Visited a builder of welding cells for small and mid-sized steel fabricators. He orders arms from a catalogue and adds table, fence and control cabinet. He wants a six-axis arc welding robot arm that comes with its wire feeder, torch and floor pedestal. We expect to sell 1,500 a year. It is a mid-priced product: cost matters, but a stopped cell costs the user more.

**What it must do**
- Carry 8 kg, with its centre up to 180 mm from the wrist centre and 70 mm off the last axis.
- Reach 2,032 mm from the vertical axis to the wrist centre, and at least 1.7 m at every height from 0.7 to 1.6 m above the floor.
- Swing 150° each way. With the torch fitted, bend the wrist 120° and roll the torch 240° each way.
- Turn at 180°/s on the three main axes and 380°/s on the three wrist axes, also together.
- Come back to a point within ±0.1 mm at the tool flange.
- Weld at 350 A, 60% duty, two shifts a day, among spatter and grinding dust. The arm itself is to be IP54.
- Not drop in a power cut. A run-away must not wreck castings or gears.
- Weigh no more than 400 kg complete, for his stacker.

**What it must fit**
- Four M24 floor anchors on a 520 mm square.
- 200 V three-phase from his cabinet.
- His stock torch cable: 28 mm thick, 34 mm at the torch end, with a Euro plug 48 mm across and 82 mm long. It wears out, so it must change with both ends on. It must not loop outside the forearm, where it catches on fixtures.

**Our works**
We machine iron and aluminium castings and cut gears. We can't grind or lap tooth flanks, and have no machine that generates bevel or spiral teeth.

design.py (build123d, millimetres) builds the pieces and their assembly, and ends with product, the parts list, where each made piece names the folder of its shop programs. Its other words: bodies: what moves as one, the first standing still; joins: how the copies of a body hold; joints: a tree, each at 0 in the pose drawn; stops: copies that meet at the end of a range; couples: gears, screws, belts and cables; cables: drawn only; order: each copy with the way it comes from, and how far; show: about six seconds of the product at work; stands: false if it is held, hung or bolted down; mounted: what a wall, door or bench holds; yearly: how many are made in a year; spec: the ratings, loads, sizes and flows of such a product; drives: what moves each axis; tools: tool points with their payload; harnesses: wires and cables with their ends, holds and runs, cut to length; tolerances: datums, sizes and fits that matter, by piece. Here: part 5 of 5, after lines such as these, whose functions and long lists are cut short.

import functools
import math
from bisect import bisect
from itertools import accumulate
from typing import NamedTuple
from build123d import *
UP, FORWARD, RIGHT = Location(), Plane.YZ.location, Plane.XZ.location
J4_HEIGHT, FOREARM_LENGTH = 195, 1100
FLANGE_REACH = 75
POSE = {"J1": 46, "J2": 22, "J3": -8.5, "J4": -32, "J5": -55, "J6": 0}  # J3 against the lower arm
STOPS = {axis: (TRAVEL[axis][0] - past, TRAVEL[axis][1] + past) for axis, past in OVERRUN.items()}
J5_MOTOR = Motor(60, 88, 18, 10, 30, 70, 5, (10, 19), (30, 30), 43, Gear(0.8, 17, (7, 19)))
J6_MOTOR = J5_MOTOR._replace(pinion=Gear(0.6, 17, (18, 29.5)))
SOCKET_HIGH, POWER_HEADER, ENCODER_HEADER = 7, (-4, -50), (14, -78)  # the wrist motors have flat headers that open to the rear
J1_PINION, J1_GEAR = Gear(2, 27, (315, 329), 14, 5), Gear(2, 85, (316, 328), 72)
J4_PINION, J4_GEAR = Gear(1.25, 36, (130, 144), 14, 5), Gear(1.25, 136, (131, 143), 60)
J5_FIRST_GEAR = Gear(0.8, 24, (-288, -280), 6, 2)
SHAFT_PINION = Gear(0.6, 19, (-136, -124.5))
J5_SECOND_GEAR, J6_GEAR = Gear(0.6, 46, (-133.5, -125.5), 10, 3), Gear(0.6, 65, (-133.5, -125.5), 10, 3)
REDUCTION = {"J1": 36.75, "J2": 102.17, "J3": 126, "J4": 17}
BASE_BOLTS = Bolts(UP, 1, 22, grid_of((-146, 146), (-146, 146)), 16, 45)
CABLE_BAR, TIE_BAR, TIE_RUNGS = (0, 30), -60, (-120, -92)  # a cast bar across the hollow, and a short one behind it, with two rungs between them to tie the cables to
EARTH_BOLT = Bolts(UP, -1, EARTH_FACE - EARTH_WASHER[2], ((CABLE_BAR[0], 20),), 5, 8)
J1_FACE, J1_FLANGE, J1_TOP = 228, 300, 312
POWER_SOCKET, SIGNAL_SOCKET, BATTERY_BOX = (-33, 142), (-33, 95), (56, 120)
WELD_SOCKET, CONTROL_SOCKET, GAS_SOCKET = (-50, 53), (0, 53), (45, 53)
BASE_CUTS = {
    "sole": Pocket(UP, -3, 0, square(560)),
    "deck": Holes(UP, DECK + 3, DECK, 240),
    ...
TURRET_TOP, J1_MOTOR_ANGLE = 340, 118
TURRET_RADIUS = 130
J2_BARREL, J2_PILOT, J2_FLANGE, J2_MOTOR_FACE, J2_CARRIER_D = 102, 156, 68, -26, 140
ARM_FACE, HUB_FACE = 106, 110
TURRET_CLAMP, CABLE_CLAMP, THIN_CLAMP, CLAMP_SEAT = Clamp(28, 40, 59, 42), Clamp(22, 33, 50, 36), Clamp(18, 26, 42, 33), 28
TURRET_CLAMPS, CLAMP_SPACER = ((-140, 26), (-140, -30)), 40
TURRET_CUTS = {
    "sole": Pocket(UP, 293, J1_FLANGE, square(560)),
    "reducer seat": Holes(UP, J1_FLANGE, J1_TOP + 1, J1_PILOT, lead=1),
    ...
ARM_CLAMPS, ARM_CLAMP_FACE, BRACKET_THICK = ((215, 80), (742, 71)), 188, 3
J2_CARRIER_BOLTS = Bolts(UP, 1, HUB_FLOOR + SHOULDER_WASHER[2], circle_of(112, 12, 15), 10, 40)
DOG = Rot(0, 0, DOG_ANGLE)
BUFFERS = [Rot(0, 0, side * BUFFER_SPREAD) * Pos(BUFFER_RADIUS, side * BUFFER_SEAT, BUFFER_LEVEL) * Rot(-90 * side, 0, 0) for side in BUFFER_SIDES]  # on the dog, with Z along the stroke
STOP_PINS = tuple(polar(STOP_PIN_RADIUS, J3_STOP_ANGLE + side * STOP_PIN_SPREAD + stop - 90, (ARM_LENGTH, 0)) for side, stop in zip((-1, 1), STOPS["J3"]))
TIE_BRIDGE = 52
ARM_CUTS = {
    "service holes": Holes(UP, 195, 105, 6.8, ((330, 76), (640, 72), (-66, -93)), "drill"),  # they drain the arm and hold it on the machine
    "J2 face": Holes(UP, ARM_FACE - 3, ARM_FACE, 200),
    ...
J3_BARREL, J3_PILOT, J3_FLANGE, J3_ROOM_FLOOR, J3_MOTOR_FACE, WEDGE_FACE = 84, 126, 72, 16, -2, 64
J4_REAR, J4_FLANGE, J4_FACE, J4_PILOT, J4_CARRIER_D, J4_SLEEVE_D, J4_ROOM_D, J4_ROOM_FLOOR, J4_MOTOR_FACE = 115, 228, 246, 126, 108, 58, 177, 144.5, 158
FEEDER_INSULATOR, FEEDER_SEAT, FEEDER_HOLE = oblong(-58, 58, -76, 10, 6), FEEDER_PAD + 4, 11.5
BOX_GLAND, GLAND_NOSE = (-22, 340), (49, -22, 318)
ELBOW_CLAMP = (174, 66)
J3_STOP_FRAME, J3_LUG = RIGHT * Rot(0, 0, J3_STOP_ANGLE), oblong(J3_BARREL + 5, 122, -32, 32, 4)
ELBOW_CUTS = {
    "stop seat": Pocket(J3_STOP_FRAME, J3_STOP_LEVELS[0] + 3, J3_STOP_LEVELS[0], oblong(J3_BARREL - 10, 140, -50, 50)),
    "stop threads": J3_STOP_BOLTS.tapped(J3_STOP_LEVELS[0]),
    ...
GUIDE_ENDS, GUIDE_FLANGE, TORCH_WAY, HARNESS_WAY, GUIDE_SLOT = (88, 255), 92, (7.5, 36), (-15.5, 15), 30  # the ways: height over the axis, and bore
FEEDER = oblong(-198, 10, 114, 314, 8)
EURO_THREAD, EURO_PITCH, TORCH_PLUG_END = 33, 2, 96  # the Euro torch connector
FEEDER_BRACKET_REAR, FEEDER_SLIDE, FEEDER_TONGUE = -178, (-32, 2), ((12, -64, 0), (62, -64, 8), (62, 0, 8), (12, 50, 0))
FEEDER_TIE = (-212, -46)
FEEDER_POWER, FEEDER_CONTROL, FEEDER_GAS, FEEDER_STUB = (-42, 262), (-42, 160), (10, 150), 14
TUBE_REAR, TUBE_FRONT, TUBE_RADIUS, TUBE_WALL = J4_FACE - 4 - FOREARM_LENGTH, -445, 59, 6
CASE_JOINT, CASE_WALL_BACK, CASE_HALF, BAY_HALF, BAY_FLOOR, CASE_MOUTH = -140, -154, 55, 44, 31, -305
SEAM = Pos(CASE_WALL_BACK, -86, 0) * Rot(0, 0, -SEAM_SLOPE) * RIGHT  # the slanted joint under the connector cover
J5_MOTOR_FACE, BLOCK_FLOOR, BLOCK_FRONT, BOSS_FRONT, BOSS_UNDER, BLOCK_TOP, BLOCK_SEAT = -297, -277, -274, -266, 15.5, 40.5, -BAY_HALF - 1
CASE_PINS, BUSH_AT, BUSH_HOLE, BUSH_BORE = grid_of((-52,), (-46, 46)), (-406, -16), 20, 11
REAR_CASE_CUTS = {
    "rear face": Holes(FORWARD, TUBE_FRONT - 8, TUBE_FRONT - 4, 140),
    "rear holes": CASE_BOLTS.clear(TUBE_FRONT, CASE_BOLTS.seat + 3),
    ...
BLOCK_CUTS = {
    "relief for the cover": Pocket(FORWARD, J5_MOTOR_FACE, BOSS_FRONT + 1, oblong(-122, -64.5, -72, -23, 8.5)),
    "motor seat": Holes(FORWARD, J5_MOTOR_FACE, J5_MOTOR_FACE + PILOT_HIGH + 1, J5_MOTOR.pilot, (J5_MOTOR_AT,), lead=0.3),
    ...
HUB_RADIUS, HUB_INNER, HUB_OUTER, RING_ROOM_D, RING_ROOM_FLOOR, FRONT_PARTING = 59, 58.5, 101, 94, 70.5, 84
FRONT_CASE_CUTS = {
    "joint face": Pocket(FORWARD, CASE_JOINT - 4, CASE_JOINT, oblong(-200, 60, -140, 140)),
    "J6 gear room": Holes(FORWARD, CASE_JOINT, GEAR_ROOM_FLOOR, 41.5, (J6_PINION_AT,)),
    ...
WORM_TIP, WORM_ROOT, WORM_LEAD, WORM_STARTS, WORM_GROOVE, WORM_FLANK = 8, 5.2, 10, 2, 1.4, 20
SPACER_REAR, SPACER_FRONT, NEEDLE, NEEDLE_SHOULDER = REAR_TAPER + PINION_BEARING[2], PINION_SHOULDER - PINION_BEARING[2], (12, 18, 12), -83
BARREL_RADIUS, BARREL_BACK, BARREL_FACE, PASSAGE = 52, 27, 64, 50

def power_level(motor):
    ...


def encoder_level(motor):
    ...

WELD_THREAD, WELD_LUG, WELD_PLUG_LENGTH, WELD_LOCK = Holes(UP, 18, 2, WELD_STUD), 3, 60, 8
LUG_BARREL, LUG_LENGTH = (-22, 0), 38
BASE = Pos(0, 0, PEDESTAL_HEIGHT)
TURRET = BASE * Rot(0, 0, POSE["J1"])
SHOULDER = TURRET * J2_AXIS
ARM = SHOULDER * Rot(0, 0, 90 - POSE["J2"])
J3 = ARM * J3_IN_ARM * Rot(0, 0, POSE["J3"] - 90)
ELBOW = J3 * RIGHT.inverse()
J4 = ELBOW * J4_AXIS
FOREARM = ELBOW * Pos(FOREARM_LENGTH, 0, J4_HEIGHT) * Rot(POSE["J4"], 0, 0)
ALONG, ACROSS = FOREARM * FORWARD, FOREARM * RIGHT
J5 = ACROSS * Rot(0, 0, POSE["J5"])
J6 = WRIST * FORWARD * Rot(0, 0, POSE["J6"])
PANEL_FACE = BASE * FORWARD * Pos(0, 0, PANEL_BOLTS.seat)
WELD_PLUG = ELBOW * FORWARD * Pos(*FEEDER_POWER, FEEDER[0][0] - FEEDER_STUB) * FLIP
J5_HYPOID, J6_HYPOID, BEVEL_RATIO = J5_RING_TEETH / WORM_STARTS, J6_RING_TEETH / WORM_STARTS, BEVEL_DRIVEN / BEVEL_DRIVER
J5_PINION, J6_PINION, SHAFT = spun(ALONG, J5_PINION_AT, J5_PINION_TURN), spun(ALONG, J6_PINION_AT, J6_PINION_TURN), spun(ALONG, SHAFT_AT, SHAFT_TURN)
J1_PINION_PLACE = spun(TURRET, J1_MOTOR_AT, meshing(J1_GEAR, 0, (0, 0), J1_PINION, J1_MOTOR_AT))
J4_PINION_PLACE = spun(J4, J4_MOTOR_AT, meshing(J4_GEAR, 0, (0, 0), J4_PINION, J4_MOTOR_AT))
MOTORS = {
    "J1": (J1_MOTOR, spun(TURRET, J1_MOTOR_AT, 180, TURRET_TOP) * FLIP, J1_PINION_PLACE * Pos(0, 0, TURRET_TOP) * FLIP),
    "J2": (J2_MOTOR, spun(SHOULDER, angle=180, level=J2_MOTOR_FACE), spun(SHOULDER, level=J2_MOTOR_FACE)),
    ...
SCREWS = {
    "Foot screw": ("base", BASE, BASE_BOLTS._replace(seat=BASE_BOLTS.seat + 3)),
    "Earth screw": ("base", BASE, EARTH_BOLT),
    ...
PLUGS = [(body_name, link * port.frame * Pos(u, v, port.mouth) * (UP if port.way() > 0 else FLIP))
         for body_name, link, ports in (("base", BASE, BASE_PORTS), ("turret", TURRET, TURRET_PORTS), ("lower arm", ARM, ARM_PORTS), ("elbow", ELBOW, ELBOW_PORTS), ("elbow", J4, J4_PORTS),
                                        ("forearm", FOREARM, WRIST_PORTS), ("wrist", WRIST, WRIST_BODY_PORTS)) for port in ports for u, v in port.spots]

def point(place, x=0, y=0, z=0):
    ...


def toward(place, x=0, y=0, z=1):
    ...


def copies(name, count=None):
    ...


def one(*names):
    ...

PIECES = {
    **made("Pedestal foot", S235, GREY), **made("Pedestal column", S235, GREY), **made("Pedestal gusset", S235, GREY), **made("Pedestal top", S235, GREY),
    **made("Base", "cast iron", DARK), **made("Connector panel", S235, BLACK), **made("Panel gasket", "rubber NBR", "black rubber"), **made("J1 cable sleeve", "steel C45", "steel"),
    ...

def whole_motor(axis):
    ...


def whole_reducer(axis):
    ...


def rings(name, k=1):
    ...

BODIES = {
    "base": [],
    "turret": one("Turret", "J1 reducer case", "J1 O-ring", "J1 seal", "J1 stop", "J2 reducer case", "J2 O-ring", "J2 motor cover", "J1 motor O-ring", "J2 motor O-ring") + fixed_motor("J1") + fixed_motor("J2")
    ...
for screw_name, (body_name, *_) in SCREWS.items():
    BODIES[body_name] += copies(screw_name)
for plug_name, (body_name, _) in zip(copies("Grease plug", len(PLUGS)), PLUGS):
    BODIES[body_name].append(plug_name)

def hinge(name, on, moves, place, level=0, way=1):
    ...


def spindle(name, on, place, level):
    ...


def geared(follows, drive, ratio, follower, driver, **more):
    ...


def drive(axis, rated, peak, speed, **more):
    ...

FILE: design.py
def put(what, place, way=1, travel=60, axis=(0, 0, 1), **more):
    """A step that brings copies in along the Z of a place, from the side way."""
    return {"put": [what] if isinstance(what, str) else what, "from": toward(place, *[way * v for v in axis]), "travel": travel, **more}


def fasten(name, travel=0):
    """The steps that drive a named set of screws."""
    _, link, *sets = SCREWS[name]
    names, steps = iter(copies(name)), []
    for bolts in sets:
        steps.append(put([next(names) for _ in bolts.spots], link * bolts.frame, bolts.way, travel or bolts.length + bolts.size + 2))
    return steps


def group(name, *steps):
    return {"group": name, "steps": list(steps)}


def first(*names):
    return {"put": [name for part in names for name in ([part] if isinstance(part, str) else part)]}


def shifted(place, *moves):
    """A path of straight moves, each (x, y, z) in the frame of a place."""
    return [[round(a - b, 3) for a, b in zip(point(place, *move), point(place))] for move in moves]


def sealed_reducer(axis, place, way):
    return group(f"{axis} reducer", first(whole_reducer(axis)[:2 if axis in ("J2", "J3") else 3]), put(f"{axis} O-ring-1", place, way, 40))


def geared_motor(axis, place):
    return group(f"{axis} motor", first(whole_motor(axis)), put(f"{axis} motor O-ring-1", place, 1, 50), put(f"{axis} reducer input-1", place, 1, 50), *fasten(f"{axis} draw bolt, thread lock"))


def pinion_cartridge(k, axis, place, gear):
    """The outer rings slide into their bore while the head is screwed into its ring gear; the lock ring goes on before the gear."""
    return [group(f"{axis} pinion", first(f"{axis} hypoid pinion-1"), put(rings("Tapered roller bearing", 2 * k - 1), place, -1, 80),
                  group(f"{axis} spacer", first(f"Pinion spacer-{k}"), put(f"Needle bearing-{k}", place, -1, 30)), put(f"@{axis} spacer", place, -1, 70),
                  put(rings("Tapered roller bearing", 2 * k), place, -1, 40), put(f"Gear key-{k}", place, 1, 6, (1, 0, 0))),
            put(f"@{axis} pinion", place, -1, 135, lead=WORM_LEAD * (1 if k > 1 else -1), at=point(place)),
            put(f"Pinion lock ring-{k}", place, -1, 30), put(f"Lock ring set screw, thread lock-{k}", ACROSS, -1, 30), put(gear, place, -1, 30), put(f"Pinion nut, thread lock-{k}", place, -1, 10)]


ROBOT_STEPS = [
    first("Base-1"), put("Earth lock washer-1", UP, -1, 80), *fasten("Earth screw", 80), *fasten("Side plug, thread lock"), group("J1 sleeve", first("J1 cable sleeve-1"), put("J1 cable liner-1", UP, travel=150)), put("@J1 sleeve", UP), put("J1 sleeve O-ring-1", UP, travel=80),
    sealed_reducer("J1", UP, 1), put("@J1 reducer", UP, travel=130), *fasten("J1 carrier screw, thread lock"), put("J1 centre gear-1", UP, travel=40), *fasten("J1 gear screw, thread lock"),
    group("turret", first("Turret-1"), put("J1 seal-1", UP, -1, 50), put("J1 stop-1", UP, -1, 20), *fasten("J1 stop screw")), put("@turret", UP, travel=110), *fasten("Turret screw", 280),
    group("J1 motor", first(whole_motor("J1")), put("J1 motor O-ring-1", UP, -1, 30), put("J1 pinion-1", UP, -1, 30), *fasten("J1 set screw, thread lock")), put("@J1 motor", UP, travel=250), *fasten("J1 motor screw, thread lock"),
    sealed_reducer("J2", SHOULDER, -1), put("@J2 reducer", SHOULDER, 1, 140), *fasten("J2 case screw"), geared_motor("J2", SHOULDER), put("@J2 motor", SHOULDER, -1, 280), *fasten("J2 motor screw, thread lock"),
    put("J2 motor cover-1", SHOULDER, -1, 210), *fasten("J2 cover screw"),
    group("arm", first("Lower arm-1"), put("J2 stop-1", ARM, -1, 30), *fasten("J2 stop screw"),
          *[put(name, ARM * DOG * seat, travel=20) for name, seat in zip(copies("Stop buffer", len(BUFFERS)), BUFFERS)], *fasten("Buffer screw, thread lock", 55), put(copies("Stop pin", len(STOP_PINS)), ARM, -1, 30),
          put("J3 dowel-1", ARM, -1, 30)), put("@arm", SHOULDER),
    put(copies("Shoulder washer", len(J2_CARRIER_BOLTS.spots)), SHOULDER), *fasten("Shoulder screw"),
    sealed_reducer("J3", J3, -1), put("@J3 reducer", J3, -1), *fasten("J3 carrier screw"),
    put("Elbow housing-1", J3, -1, 110), *fasten("J3 case screw"), put("J3 stop-1", ELBOW * J3_STOP_FRAME, travel=25, axis=(1, 0, 0)), *fasten("J3 stop screw"),
    geared_motor("J3", J3), put("@J3 motor", J3, -1, 200), *fasten("J3 motor screw, thread lock"),
    group("J4 motor", first(whole_motor("J4")), put("J4 motor O-ring-1", J4, -1, 30), put("J4 pinion-1", J4, -1, 30), *fasten("J4 set screw, thread lock")), put("@J4 motor", J4, travel=110), *fasten("J4 motor screw, thread lock"),
    sealed_reducer("J4", J4, -1), put("@J4 reducer", J4, travel=100), *fasten("J4 case screw"),
    group("J4 sleeve", first("J4 cable sleeve-1"), put("J4 sleeve O-ring-1", J4, -1, 150)), put("@J4 sleeve", J4, travel=160), put("Forearm tube-1", J4), *fasten("J4 carrier screw"),
    put("J4 gear-1", J4, -1, 60), *fasten("J4 gear screw, thread lock"),
    group("J4 cover", first("J4 cover-1"), put("J4 seal-1", J4, 1, 30), put("J4 cover O-ring-1", J4, 1, 15)), put("@J4 cover", J4, -1, 35), *fasten("J4 cover screw"),
    put("J4 cable guide-1", J4, -1, 170), *fasten("Cable guide screw, thread lock"),
    group("rear case", first("Rear wrist case-1"), put("Shaft seal-1", SHAFT, 1, 20), put(rings("Shaft front bearing"), SHAFT, 1, 15),
          {"put": whole_motor("J6"), "path": shifted(FOREARM, (-31, 0, 0), (0, -90, 0))}, {"put": copies("J6 motor screw, thread lock"), "path": shifted(FOREARM, (-100, 0, 0), (0, -90, 0))},
          group("gear block", first("J5 gear block-1"), put("Shaft seal-2", SHAFT, 1, 10), put(rings("Shaft rear bearing"), SHAFT, -1, 40)), put("@gear block", ACROSS, 1, 90),
          put(copies("Block pin", 2), FOREARM, -1, 20), *fasten("Gear block screw"), put("J5 drive shaft-1", SHAFT, 1, 160),
          {"put": ["Shaft key-1"], "path": shifted(SHAFT, (3, 0, 0), (0, 0, -35)) + shifted(ACROSS, (0, 0, 60))},
          *[{"put": copy, "path": shifted(FOREARM, (-24, 0, 0), (0, -90, 0))} for copy in (one("J5 first gear"), one("Shaft nut, thread lock"), whole_motor("J5"))],
          {"put": copies("J5 motor screw, thread lock"), "path": shifted(FOREARM, (-106, 0, 0), (0, -70, 0))}, put(copies("Case pin", 2), ALONG, travel=15)),
    put("Tube pin-1", ALONG, travel=15), put("@rear case", ALONG),
    put(copies("Rear case screw")[:4], ALONG, travel=175), {"put": copies("Rear case screw")[4:], "path": shifted(FOREARM, (31, 0, 0), (0, -70, 0))},
    group("wrist", first("Front wrist case-1"), put(rings("J5 main bearing"), ACROSS, -1, 20), put("J5 retainer O-ring-1", ACROSS, -1, 10),
          group("J5 retainer", first("J5 retainer-1"), put("J5 seal-1", ACROSS, -1, 10)), put("@J5 retainer", ACROSS, -1, 20), *fasten("J5 retainer screw, thread lock"),
          group("J5 ring", first("J5 hypoid ring-1"), put("J5 ring shim-1", ACROSS, -1, 25), put(rings("Bevel bearing", 1), ACROSS, -1, 15), put("Bevel spacer-1", ACROSS, 1, 25), put(rings("Bevel bearing", 2), ACROSS, 1, 15),
                put("Plate pin-1", ACROSS, -1, 25)),
          put("@J5 ring", ACROSS, 1, 70),
          put("Wrist plate-1", ACROSS, -1, 20), *fasten("Wrist plate screw"), group("bevel shaft", first("Bevel gear shaft-1"), put("Bevel shim-1", ACROSS, 1, 60)), put("@bevel shaft", ACROSS, -1, 75),
          put("Bevel shim-2", ACROSS, 1, 30), put("J6 hypoid ring-1", ACROSS, 1, 40), put("Bevel shaft washer-1", ACROSS, 1, 30), put("Bevel shaft nut, thread lock-1", ACROSS, 1, 30),
          *pinion_cartridge(1, "J5", J5_PINION, "J5 second gear-1"), *pinion_cartridge(2, "J6", J6_PINION, "J6 gear-1"),
          group("gear cover", first("Gear cover-1"), put("Gear cover O-ring-1", ACROSS, -1, 15)), put("@gear cover", ACROSS, 1, 25), *fasten("Gear cover screw"),
          put("Wrist plate O-ring-1", ACROSS, -1, 25), put("Wrist body-1", ACROSS, -1, 30), *fasten("Wrist body screw"), put("J6 rear seal-1", J6, travel=40), put("Flange bevel gear-1", J6, travel=40), put(rings("J6 bearing"), J6, travel=15),
          put("J6 retainer O-ring-1", J6, travel=10), group("J6 retainer", first("J6 retainer-1"), put("J6 front seal-1", J6, travel=10)), put("@J6 retainer", J6, travel=15), *fasten("J6 retainer screw"), put("Tool flange-1", J6, travel=20), *fasten("Flange screw")),
    put("@wrist", ALONG, travel=30), *fasten("Outer joint screw"), *fasten("Inner joint screw"),
    put("Tool pin-1", J6, travel=12), put("Cable liner-1", J6), put("Insulating spacer-1", J6, travel=15), put("Torch adapter-1", J6, travel=12), put("Torch pin-1", J6, travel=12), put(copies("Insulating sleeve", 6), J6, travel=30), *fasten("Tool screw"),
    put(one("Torch shock sensor", "Torch neck", "Contact tip", "Gas nozzle"), J6, travel=25), *fasten("Torch screw"),
    put("Feeder insulator-1", ELBOW, 1, 20), put("Feeder bracket-1", ELBOW, 1, 20), put(copies("Feeder bush", 4), ELBOW, 1, 20), put(copies("Feeder washer", 4), ELBOW, 1, 20), *fasten("Feeder bracket screw, thread lock"),
    group("feeder", first(one("Wire feeder case", "Wire feeder drive")), put("Torch plug-1", J4, travel=20)), {"put": ["@feeder"], "path": shifted(ELBOW, (FEEDER_SLIDE[0], 0, 0), (0, 0, 220))}, *fasten("Feeder screw"),
    put("Welding plug-1", WELD_PLUG, travel=20, turn={"at": point(WELD_PLUG), "axis": toward(WELD_PLUG), "angle": 90}),
    put("Box plate-1", ELBOW, 1, 20), put("Junction box-1", ELBOW, 1, 20), *fasten("Box screw"), put("Junction box lid-1", ELBOW, 1, 20), *fasten("Box lid screw"),
    put(copies("Clamp spacer", 4), UP, travel=20), put(["Turret cable clamp-1", "Cable clamp-4"], UP, travel=20), *fasten("Turret clamp screw"), put(copies("Cable bracket", 2), ARM, travel=10),
    put(copies("Cable clamp", 3), ARM, travel=10), put("Elbow cable clamp-1", J3, -1, 10), *fasten("Arm clamp screw"), *fasten("Elbow clamp screw"),
    put("Cable bush-1", ACROSS, 1, 60), put("Panel gasket-1", PANEL_FACE, -1),
    group("panel", first("Connector panel-1"), put([*copies("Panel socket", 2), *one("Battery box", "Welding socket", "Feeder socket", "Gas coupling")], PANEL_FACE, -1), *fasten("Socket screw"),
          put(one("Welding socket nut", "Feeder socket nut", "Gas coupling nut"), PANEL_FACE, 1, 20), put("Welding lug-1", PANEL_FACE, 1, 10), *fasten("Welding lug screw")), put("@panel", PANEL_FACE, -1), *fasten("Panel screw"),
    put("Cover gasket-1", FOREARM * SEAM, 1, 70), group("cover", first("Connector cover-1"), put("Cover seal strip-1", ALONG, travel=10)), put("@cover", FOREARM * SEAM, 1, 70), *fasten("Connector cover screw"),
    *[put(name, place, travel=12) for name, (_, place) in zip(copies("Grease plug", len(PLUGS)), PLUGS)], put("Hub cap-1", J3, travel=15),
]
# Meshes are shimmed as they go together; grease goes in before the plugs, the axes are zeroed on their marks, and the robot is lifted by its eyebolts. No step says so
ORDER = [first("Pedestal foot-1"), put("Pedestal column-1", UP), put(copies("Pedestal gusset", 8), UP, travel=30), put("Pedestal top-1", UP),
         group("robot", *ROBOT_STEPS), put("@robot", UP),
         *[{"put": [f"{name}-{k + 1}"], "path": [[0, 0, 55], [u, v, 0]]} for name in ("Foot washer", "Foot screw") for k, (u, v) in enumerate(BASE_BOLTS.spots)]]

# The screwed flat joints of gear rooms that have no O-ring (reducer carriers, wrist motors, wrist cases, flange) are laid in flange sealant
JOINS = [
    *[[*one("Pedestal column", plate), "weld"] for plate in ("Pedestal foot", "Pedestal top")],  # MAG fillet welds
    *[[gusset_name, f"Pedestal {other}-1", "weld"] for gusset_name in copies("Pedestal gusset", 8) for other in ("foot", "column")],
    *[[*one(*pair), "press"] for pair in (("J1 seal", "Turret"), ("J4 seal", "J4 cover"), ("J5 seal", "J5 retainer"), ("J6 rear seal", "Wrist body"), ("J6 front seal", "J6 retainer"),
                                           ("Shaft seal", "Rear wrist case"), ("Shaft front bearing outer", "Rear wrist case"), ("Shaft rear bearing outer", "J5 gear block"),
                                           ("Tube pin", "Forearm tube"), ("Plate pin", "J5 hypoid ring"), ("Tool pin", "Tool flange"), ("Torch pin", "Torch adapter"),
                                           ("J6 hypoid ring", "Bevel gear shaft"), ("J1 cable liner", "J1 cable sleeve"))],
    *[[pin_name, "J5 gear block-1", "press"] for pin_name in copies("Block pin", 2)], *[[pin_name, "Rear wrist case-1", "press"] for pin_name in copies("Case pin", 2)], ["J3 dowel-1", "Lower arm-1", "press"],
    ["Shaft seal-2", "J5 gear block-1", "press"], ["Hub cap-1", "Lower arm-1", "snap"], ["Cable bush-1", "Rear wrist case-1", "snap"], ["Cover seal strip-1", "Connector cover-1", "glue"],
    *[[f"Needle bearing-{k}", f"Pinion spacer-{k}", "press"] for k in (1, 2)],
    *[[outer, "J5 hypoid ring-1", "press"] for outer in copies("Bevel bearing outer", 2)],
    ["Tapered roller bearing inner-1", "J5 hypoid pinion-1", "press"], ["Tapered roller bearing inner-3", "J6 hypoid pinion-1", "press"],
]

# ---- Wiring ----
# The controller and the welder stand in cabinets of their own, with the fuses: every line ends at the base's panel. The wire drum and its conduit are left out
# 200 V three-phase, six-axis servo amplifier -> power socket -> four wires to each motor: J2 15 A (45 A peak), J1 and J3 7 A (21 A), J4 2.8 A (8.4 A), J5 and J6 1.6 A (4.8 A).
# 24 V brake outputs of the amplifier, 0.4 to 1.2 A each -> two more wires to the same plug. The brake of J2 holds 2.3 times the stretched arm with its payload.
# The cabinet's two-channel stop circuit has the drives stop the arm (category 1, EN 60204-1) and then cuts both rails. Without power the brakes fall in, and resistors short the windings.
# 5 V 0.15 A and a serial line for each encoder -> signal socket -> a screened cable of three pairs; its third pair brings 6 V from the battery box.
# Each screen has a drain wire to a contact of its own at both ends, and is earthed in the cabinet.
# 24 V 0.5 A and two inputs of the controller -> signal socket -> junction box, for the user's sensors.
# Welder: 350 A at 60% duty (270 A without end) -> four 16 mm2 wires, crimped into one lug at the base and one plug at the feeder;
# 24 V 3.5 A feed motor, 24 V gas valve, 5 V feed encoder and 24 V shock sensor -> two control cables; gas -> hose.
# From the feeder, one torch cable takes wire, current, gas and the shock sensor's pair through J4, J5 and J6.
MOTOR_LINES = {  # mm2, amps, brake amps, power plug, encoder plug
    "J1": (1.5, 7, 0.8, "M17 6", "M12 8"), "J2": (4, 15, 1.2, "M23 6", "M12 8"), "J3": (1.5, 7, 0.6, "M17 6", "M12 8"),
    "J4": (0.75, 2.8, 0.4, "M12 power 6", "M8 8"), "J5": (0.5, 1.6, 0.4, "Micro-Fit 2x3", "DF11 2x4"), "J6": (0.5, 1.6, 0.4, "Micro-Fit 2x3", "DF11 2x4")}
POWER_WIRES = (("U", "brown"), ("V", "black"), ("W", "grey"), ("PE", "green-yellow"), ("brake +24V", "red"), ("brake 0V", "blue"))
ENCODER_CORES = (("+5V", "red", 0.15), ("0V", "blue", 0.15), ("data +", "white", 0.02), ("data -", "brown", 0.02), ("battery +6V", "pink", 0.01), ("battery 0V", "grey", 0.01), ("screen", "bare", 0))
USER_CORES = (("user +24V", "brown", 0.5), ("user 0V", "blue", 0.5), ("user input 1", "black", 0.02), ("user input 2", "white", 0.02))
FEEDER_CORES = (("feed motor +", "red", 3.5), ("feed motor -", "blue", 3.5), ("gas valve +24V", "brown", 0.3), ("gas valve 0V", "black", 0.3), ("feed encoder +5V", "pink", 0.05),
                ("feed encoder 0V", "grey", 0.05), ("feed encoder A", "white", 0.01), ("feed encoder B", "yellow", 0.01), ("shock sensor +24V", "violet", 0.02), ("shock sensor contact", "green", 0.02), ("feeder screen", "bare", 0))
FEEDER_REAR = ELBOW * FORWARD * Pos(0, 0, FEEDER[0][0] - FEEDER_STUB)


def end(on, by, place, at, out, row=(0, 1, 0), **more):
    return {"on": f"{on}-1", "by": by, "at": point(place, *at), "out": toward(place, *out), "row": toward(place, *row), **more}


def hold(place, at, along=(1, 0, 0), **what):
    return {**what, "at": point(place, *at), "along": toward(place, *along)}


def led(place, *spots):
    return [point(place, *spot) for spot in spots]


def motor_ends(axis):
    (motor, flange, _), (*_, power, encoder) = MOTORS[axis], MOTOR_LINES[axis]
    if motor.pinion:
        mouths = [((motor.side / 2 + SOCKET_HIGH / 2 + 0.5, *header), (0, 0, -1)) for header in (POWER_HEADER, ENCODER_HEADER)]
    else:
        mouths = [((motor.side / 2 + SOCKET_HIGH, 0, level), (1, 0, 0)) for level in (power_level(motor), encoder_level(motor))]
    angled = {"row": (0, 0, 1), "exit": toward(ELBOW, 1, 0, 0)} if axis == "J3" else {}
    return {f"{axis} power": end(f"{axis} motor stator", power, flange, *mouths[0], **angled), f"{axis} encoder": end(f"{axis} encoder", encoder, flange, *mouths[1], **angled)}


def motor_wires(k, axis):
    """Fine-stranded single wires, which bear the twist in J1 and J4; those that pass J4 are thin-walled."""
    size, amps, brake, *_ = MOTOR_LINES[axis]
    lines, kind = [(size, amps)] * 3 + [(size, 0)] + [(0.5, brake)] * 2, "PTFE" if axis in ("J5", "J6") else "flex"
    power = [[f"{axis} {net}", f"power.{6 * k + n + 1}", f"{axis} power.{n + 1}", f"{mm2} mm2 {kind} 600 V {colour}", load] for n, ((net, colour), (mm2, load)) in enumerate(zip(POWER_WIRES, lines))]
    return power + [[f"{axis} {net}", f"battery.{2 * k + n + 1}", f"signal.{len(ENCODER_CORES) * k + n + 5}", f"AWG26 {colour}", load] for n, (net, colour, load) in enumerate(ENCODER_CORES[4:6])]


def encoder_cable(k, axis):
    return {"kind": "6x0.14 screened robot cable", "from": "signal", "to": f"{axis} encoder", "cores": cores([(f"{axis} {net}", *rest) for net, *rest in ENCODER_CORES], len(ENCODER_CORES) * k + 1)}


def cores(lines, first_pin=1, far_pin=1):
    return [[net, str(first_pin + n), str(far_pin + n), colour, amps] for n, (net, colour, amps) in enumerate(lines)]


def sleeved(*via, cover="sleeve"):
    return {"via": list(via), "cover": cover}


# The harnesses are tied far out in the base, and rise side by side to the J1 sleeve in a free, greased coil round the front of the hollow, which opens and closes with J1:
# its turn is spread over 0.8 m. The leads to the panel lie in bows too, so that it can be drawn out.
BASE_TIES = [(-24, y, CABLE_BAR[1] + 9 + d / 2) for y, d in zip(TIE_RUNGS, (26, 23))]
J1_COILS = (led(BASE, (60, -110, 48), (122, -76, 40), (144, 0, 40), (120, 70, 52), (62, 88, 84), (16, 54, 132), (-8, 16, 185)),
            led(BASE, (50, -80, 50), (100, -52, 48), (115, 0, 52), (98, 44, 68), (60, 54, 98), (30, 24, 140), (12, -6, 185)))
TURRET_HOLDS = [(*spot, TURRET_TOP + CLAMP_SPACER + size.high / 2) for spot, size in zip(TURRET_CLAMPS, (TURRET_CLAMP, CABLE_CLAMP))]
ARM_HOLDS = [(*spot, ARM_CLAMP_FACE + BRACKET_THICK + CABLE_CLAMP.high / 2) for spot in ARM_CLAMPS]
ARM_TIES = [(x, y + TIE_BRIDGE, ARM_CLAMP_FACE + BRACKET_THICK + 11.5) for x, y in ARM_CLAMPS]
ROBOT_HARNESS = {
    "name": "Robot", "after": "@panel",
    "ends": {
        "power": end("Connector panel", "heavy-duty 41", PANEL_FACE, (*POWER_SOCKET, 16), (0, 0, 1), (1, 0, 0), drawn="Panel socket-1", amps=16, mm2=4, keyed="coding pins"),
        "signal": end("Connector panel", "heavy-duty 72", PANEL_FACE, (*SIGNAL_SOCKET, 16), (0, 0, 1), (1, 0, 0), drawn="Panel socket-2", amps=10, mm2=2.5, keyed="coding pins"),
        "earth": end("Earth screw", "ring M5", BASE, (*EARTH_BOLT.spots[0], EARTH_BOLT.seat), (-1, 0, 0), (0, 0, -1)),
        "battery": end("Battery box", "JST XH 12", PANEL_FACE, (*BATTERY_BOX, 52), (0, 0, 1)),
        "box": end("Junction box", "M12 4", ELBOW, GLAND_NOSE, (0, 0, -1), drawn="Junction box-1"),
        **{name: plug for axis in MOTOR_LINES for name, plug in motor_ends(axis).items()},
    },
    "holds": {
        "base": hold(BASE, BASE_TIES[0], tie="Base-1"),
        "turret": hold(TURRET, TURRET_HOLDS[0], by="Turret cable clamp-1"),
        "motors": hold(TURRET, (-205, 62, 420), (-0.2, 0.9, 0.4)),
        "arm low": hold(ARM, ARM_HOLDS[0], by="Cable clamp-1"),
        "arm high": hold(ARM, ARM_HOLDS[1], by="Cable clamp-2"),
        "elbow right": hold(J3, (*ELBOW_CLAMP, WEDGE_FACE + CABLE_CLAMP.high / 2), by="Cable clamp-3"),
        "elbow front": hold(J3, (238, 66, 32), (0, 0, 1)),
        "elbow left": hold(J3, (*ELBOW_CLAMP, -THIN_CLAMP.high / 2), by="Elbow cable clamp-1"),
        "wrist": hold(ACROSS, (*BUSH_AT, BAY_FLOOR - 1.5), (0, 0, 1), by="Cable bush-1"),
    },
    "runs": [
        sleeved("power", 255, *led(BASE, (-104, -40, 146), (-92, -78, 128), (-80, -104, 84)), "base", cover="braid"), ["power", 310, *led(BASE, (-110, -5, 140), (-60, -10, 100), (-70, 10, 30)), "earth"],
        sleeved("signal", 225, *led(BASE, (-112, -40, 100), (-98, -80, 96), (-78, -108, 62)), "base", cover="braid"), ["signal", 175, *led(BASE, (-112, 10, 115)), "battery"],
        sleeved("base", 850, *J1_COILS[0], *led(BASE, (-10, 11, 220)), *led(TURRET, (0, 14, 320), (-28, 18, 378), (-80, 24, 397)), "turret", cover="braid"),
        sleeved("turret", 85, "motors"), sleeved("motors", 70, "J1 power"), ["motors", 100, "J1 encoder"],
        sleeved("motors", 225, *led(TURRET, (-175, 150, 440)), "J2 power"), ["motors", 275, *led(TURRET, (-170, 175, 442)), "J2 encoder"],
        sleeved("turret", 830, *led(TURRET, (-200, -20, 426), (-170, -95, 402), (-110, -165, 362), (-45, -200, 342)), *led(ARM, (-122, 12, 212), (-67, -32, 215), (10, -19, 215), (74, 32, 215), (143, 76, 210)), "arm low"),
        sleeved("arm low", 529, *led(ARM, (480, 95, 206)), "arm high"),
        sleeved("arm high", 510, *led(ARM, (830, 64, 220), (880, 0, 225)), *led(J3, (65, 55, 165), (95, 66, 100)), "elbow right"),  # a high loop, which clears the elbow hub at both ends of J3
        sleeved("elbow right", 88, "elbow front"), sleeved("elbow front", 90, "elbow left"),
        sleeved("elbow front", 170, *led(J3, (232, 72, -70)), "J4 power"), ["elbow front", 185, *led(J3, (250, 72, -70)), "J4 encoder"],
        ["elbow front", 395, *led(J3, (230, 88, 62), (198, 100, 71), (155, 101, 70), (108, 112, 70), (72, 155, 62), (54, 230, 45)), "box"],
        sleeved("elbow left", 200, "J3 power"), ["elbow left", 225, "J3 encoder"],
        sleeved("elbow left", 884, *led(ELBOW, (100, 26, 72), (58, 28, 112), (56, 10, 156), *[(x, 0, J4_HEIGHT + HARNESS_WAY[0]) for x in (GUIDE_ENDS[0], 170, GUIDE_ENDS[1])]),
                *led(FOREARM, (-650, 0, -22), (-440, 5, -19)), "wrist", cover="braid"),
        ["wrist", 115, *led(FOREARM, (-402, -78, 6)), "J5 power"], ["wrist", 88, *led(FOREARM, (-404, -76, -8)), "J5 encoder"],
        sleeved("wrist", 256, *led(FOREARM, (-398, -78, -18), (-355, -100, -17), (-280, -102, -14)), "J6 power", cover="tape"), ["wrist", 226, *led(FOREARM, (-392, -72, -22), (-345, -97, -26)), "J6 encoder"],
    ],
    "wires": [["PE", "power.41", "earth.1", "4 mm2 green-yellow"], *[wire for k, axis in enumerate(MOTOR_LINES) for wire in motor_wires(k, axis)]],
    "cables": [*[encoder_cable(k, axis) for k, axis in enumerate(MOTOR_LINES)], {"kind": "4x0.25 robot cable", "from": "signal", "to": "box", "cores": cores(USER_CORES, len(MOTOR_LINES) * len(ENCODER_CORES) + 1)}],
}
WELDING_HARNESS = {
    "name": "Welding", "after": "@panel",
    "ends": {
        "current in": end("Welding socket", "ring M10", PANEL_FACE * Pos(*WELD_SOCKET), (*LUG_BARREL, WELD_THREAD.top + LUG_LENGTH), (0, 0, 1), drawn="Welding lug-1", amps=400, mm2=70),
        "control in": end("Connector panel", "M17 12", PANEL_FACE, (*CONTROL_SOCKET, 18), (0, 0, 1), drawn="Feeder socket-1", fitted_in_place=True),
        "gas in": end("Gas coupling", "fitting", PANEL_FACE, (*GAS_SOCKET, 18), (0, 0, 1)),
        "current": end("Wire feeder case", "screw", WELD_PLUG, (0, 0, WELD_PLUG_LENGTH), (0, 0, 1), drawn="Welding plug-1", amps=400, mm2=70),
        "control": end("Wire feeder case", "M17 12", FEEDER_REAR, (*FEEDER_CONTROL, 0), (0, 0, -1)),
        "gas": end("Wire feeder case", "fitting", FEEDER_REAR, (*FEEDER_GAS, 0), (0, 0, -1)),
    },
    "holds": {
        "base": hold(BASE, BASE_TIES[1], tie="Base-1"),
        "turret": hold(TURRET, TURRET_HOLDS[1], by="Cable clamp-4"),
        "arm low": hold(ARM, ARM_TIES[0], tie="Cable bracket-1"),
        "arm high": hold(ARM, ARM_TIES[1], tie="Cable bracket-2"),
        "bracket": hold(ELBOW, (*FEEDER_TIE, FEEDER_SEAT - 11.5), tie="Feeder bracket-1"),
        "feeder": hold(J3, (-304, 88, 48), (-0.9, 0.4, 0)),
    },
    "runs": [
        sleeved("current in", 180, *led(BASE, (-114, -62, 54), (-100, -34, 58), (-74, -42, 58), (-58, -80, 54)), "base"),
        *[[name, length, *led(BASE, (-104, y + 5, 48), (-80, -16, 26), (-84, -60, 28), (-66, -86, 50)), "base"] for name, length, y in (("control in", 230, CONTROL_SOCKET[0]), ("gas in", 270, GAS_SOCKET[0]))],
        sleeved("base", 760, *J1_COILS[1], *led(BASE, (11, -11, 220)), *led(TURRET, (0, -15, 320), (-28, -20, 378), (-80, -28, 397)), "turret", cover="braid"),
        sleeved("turret", 700, *led(TURRET, (-205, -70, 365), (-195, -140, 318), (-144, -195, 295), (-84, -228, 305)), *led(ARM, (-139, 57, 240), (-54, 70, 235), (55, 108, 218)), "arm low"),
        sleeved("arm low", 529, *led(ARM, (480, 145, 200)), "arm high"),
        sleeved("arm high", 690, *led(J3, (-125, -60, 240), (-95, 20, 290), (-75, 70, 200), (-105, 72, 80)), "bracket"), sleeved("bracket", 98, "feeder"),
        sleeved("feeder", 300, *led(J3, (-370, 150, 45), (-378, 222, 42), (-322, 263, 42)), "current"), sleeved("feeder", 185, *led(J3, (-350, 135, 44), (-317, 165, 42)), "control"),
        ["feeder", 250, *led(J3, (-352, 135, 25), (-300, 160, -5)), "gas"],
    ],
    "wires": [["welding current", "current in.1", "current.1", "16 mm2 silicone black", 67.5]] * 4,
    "cables": [
        {"kind": "4x0.5 robot cable", "from": "control in", "to": "control", "cores": cores(FEEDER_CORES[:4])},
        {"kind": "6x0.14 screened robot cable", "from": "control in", "to": "control", "cores": cores(FEEDER_CORES[4:], 5, 5)},
        {"kind": "PU hose 6x4", "d": 6, "from": "gas in", "to": "gas"},
    ],
}
# The torch cable comes with the torch and goes in from the rear, torch end first, with the feeder off. It is only drawn, without its cores, liner and hose
TORCH_CABLE = {"d": 28, "finish": "black rubber", "through": [[link, point(place, y=height, z=level), toward(place)] for link, place, height, level in (
    *[("elbow", J4, TORCH_WAY[0], level) for level in (TORCH_PLUG_END, GUIDE_ENDS[1])], ("forearm", ALONG, 5, TUBE_FRONT), ("forearm", ALONG, 0, CASE_MOUTH), ("flange", J6, 0, BARREL_BACK), ("flange", J6, 0, 190))]}


def on_skin(holes):
    return [point(holes.frame, u + holes.d / 2, v, (holes.top + holes.floor) / 2) for u, v in holes.spots]


def middles(holes):
    return [point(holes.frame, *spot, (holes.top + holes.floor) / 2) for spot in holes.spots]


def seats_of(cuts, datum, **bores):
    """A housing's drawing: the face that it stands on, and the bores that locate something, each with its size and the zone of its position. The first of them are datums."""
    features = [{"at": at, "d": holes.d, "ra": 1.6, **({"size": size} if size else {}), **({"position": zone} if zone else {})}
                for name, (size, zone) in bores.items() for holes in [cuts[name.replace("_", " ")]] for at in middles(holes)]
    return {"general": "ISO 2768-mK", "datums": [datum, *on_skin(cuts[next(iter(bores)).replace("_", " ")])], "features": features}


# The zones keep each motor true to its reducer, and every spur mesh within its backlash. The seats of J2 and of J3 are each bored with their motor's seat in one set-up.
TOLERANCES = {
    "Base": seats_of(BASE_CUTS, [BASE_BOLTS.spots[0][0], 165, 0], reducer_seat=("H8", 0)),
    "Turret": seats_of(TURRET_CUTS, [TURRET_RADIUS - 15, 0, J1_FLANGE], reducer_seat=("H7", 0), J1_motor_seat=("H7", 0.08), J2_seat=("H7", 0.045), J2_motor_seat=("H7", 0.045)),
    "Lower arm": seats_of(ARM_CUTS, [0, 0, HUB_FACE], J2_seat=("H8", 0), J3_seat=("H8", 0), dowel_hole=(None, 0.08)),
    "Elbow housing": seats_of(ELBOW_CUTS, point(RIGHT, J3_BARREL - 6, 0, J3_FLANGE), J3_seat=("H7", 0), J3_motor_seat=("H7", 0.035), J4_seat=("H7", 0.05), J4_motor_seat=("H7", 0.05), gear_room=("H8", 0)),
    "Rear wrist case": seats_of(REAR_CASE_CUTS, point(FORWARD, -45, 0, CASE_JOINT), pin_holes=(None, 0.025), J6_motor_seat=("H7", 0.03), bearing_seat=("H6", 0.03)),
    "Front wrist case": seats_of(FRONT_CASE_CUTS, point(FORWARD, -45, 0, CASE_JOINT), pin_holes=(None, 0.025), bearing_seats=("H7", 0.03), main_bearing_seat=("H7", 0)),
    "J5 gear block": seats_of(BLOCK_CUTS, point(FORWARD, -50, -30, J5_MOTOR_FACE), bearing_seat=("H6", 0), motor_seat=("H7", 0.03)),
}
product = {
    "name": "Six-axis arc welding robot arm",
    "yearly": 1500,
    "pieces": PIECES,
    "bodies": BODIES,
    "joins": JOINS,
    "joints": [
        hinge("J1", "base", "turret", BASE, J1_FLANGE), hinge("J2", "turret", "lower arm", SHOULDER, J2_FLANGE, -1), hinge("J3", "lower arm", "elbow", J3, J3_FLANGE),
        hinge("J4", "elbow", "forearm", J4, J4_FLANGE), hinge("J5", "forearm", "wrist", ACROSS, HUB_INNER), hinge("J6", "wrist", "flange", J6, BARREL_FACE),
        spindle("J1 centre gear", "turret", TURRET, J1_TOP), spindle("J1 rotor", "turret", J1_PINION_PLACE, TURRET_TOP), spindle("J2 rotor", "turret", SHOULDER, J2_MOTOR_FACE), spindle("J3 rotor", "elbow", J3, J3_MOTOR_FACE),
        spindle("J4 gear", "elbow", J4, 200), spindle("J4 rotor", "elbow", J4_PINION_PLACE, J4_MOTOR_FACE),
        spindle("J5 pinion", "forearm", J5_PINION, NEEDLE_SHOULDER), spindle("J5 shaft", "forearm", SHAFT, -200), spindle("J5 rotor", "forearm", MOTORS["J5"][2], 0),
        spindle("J6 bevel", "wrist", J5, HUB_INNER), spindle("J6 pinion", "forearm", J6_PINION, NEEDLE_SHOULDER), spindle("J6 rotor", "forearm", MOTORS["J6"][2], 0),
    ],
    "couples": [
        geared("J1 centre gear", "J1", REDUCTION["J1"], "J1 reducer input", "J1 reducer carrier", unit=True),
        geared("J1 rotor", "J1 centre gear", -J1_GEAR.teeth / J1_PINION.teeth, "J1 pinion", "J1 centre gear"),
        geared("J2 rotor", "J2", -REDUCTION["J2"], "J2 reducer input", "J2 reducer carrier", unit=True),
        geared("J3 rotor", "J3", -REDUCTION["J3"], "J3 reducer input", "J3 reducer carrier", unit=True),
        geared("J4 gear", "J4", -REDUCTION["J4"], "J4 reducer input", "J4 reducer carrier", unit=True),
        geared("J4 rotor", "J4 gear", -J4_GEAR.teeth / J4_PINION.teeth, "J4 pinion", "J4 gear"),
        geared("J5 pinion", "J5", -J5_HYPOID, "J5 hypoid pinion", "J5 hypoid ring"),
        geared("J5 shaft", "J5 pinion", -J5_SECOND_GEAR.teeth / SHAFT_PINION.teeth, "J5 drive shaft", "J5 second gear"),
        geared("J5 rotor", "J5 shaft", -J5_FIRST_GEAR.teeth / J5_MOTOR.pinion.teeth, "J5 motor rotor", "J5 first gear"),
        geared("J6 bevel", "J6", -BEVEL_RATIO, "Bevel gear shaft", "Flange bevel gear"),
        geared("J6 pinion", "J6 bevel", -J6_HYPOID, "J6 hypoid pinion", "J6 hypoid ring"),  # a differential: it also turns -14 times with J5
        geared("J6 rotor", "J6 pinion", -J6_GEAR.teeth / J6_MOTOR.pinion.teeth, "J6 motor rotor", "J6 gear"),
    ],
    "stops": [{"joint": axis, "at": at - POSE[axis], "between": pair} for axis, pairs in (
        ("J1", [one("J1 stop", "Base")] * 2), ("J2", [[f"Stop buffer-{k}", "Turret-1"] for k in (1, 2)]), ("J3", [[f"Stop pin-{k}", "J3 stop-1"] for k in (1, 2)])) for at, pair in zip(STOPS[axis], pairs)],
    "drives": [drive("J1", 390, 1150, 210), drive("J2", 1000, 2500, 210), drive("J3", 410, 1000, 220), drive("J4", 65, 190, 430), drive("J5", 22, 65, 450), drive("J6", 17, 50, 720, **{"with": "J5"})],
    "tools": [{"on": "Tool flange-1", "at": point(J6, z=FLANGE_REACH), "payload_kg": 8}],
    "harnesses": [ROBOT_HARNESS, WELDING_HARNESS],
    "cables": [TORCH_CABLE],
    "tolerances": TOLERANCES,
    "order": ORDER,
    "stands": False,
    "mounted": ["Pedestal foot-1"],
    "show": [
        {"move": {"J2": -12, "J3": 18, "J5": -10}, "seconds": 0.8},
        {"move": {"J1": -110, "J4": 32, "J6": 90}, "seconds": 1.4},
        {"move": {"J2": 14, "J3": 6, "J5": -5}, "seconds": 0.8},
        {"move": {"J1": -85, "J2": 8, "J3": -4, "J4": 10, "J5": 0, "J6": 45}, "seconds": 1.8, "steady": True},
        {"move": {"J1": 65, "J2": -20, "J3": 10, "J4": -40, "J5": 20, "J6": -90}, "seconds": 1.4},
        {"move": {"J1": 0, "J2": 0, "J3": 0, "J4": 0, "J5": 0, "J6": 0}, "seconds": 1},
    ],
    # 180 kg of robot, the 145 kg pedestal, and my estimate of 11 kg for feeder, box and torch; the watts are a mean.
    "spec": {"grams": 336000, "volts": 200, "watts": 1000, "ip": 54},
}
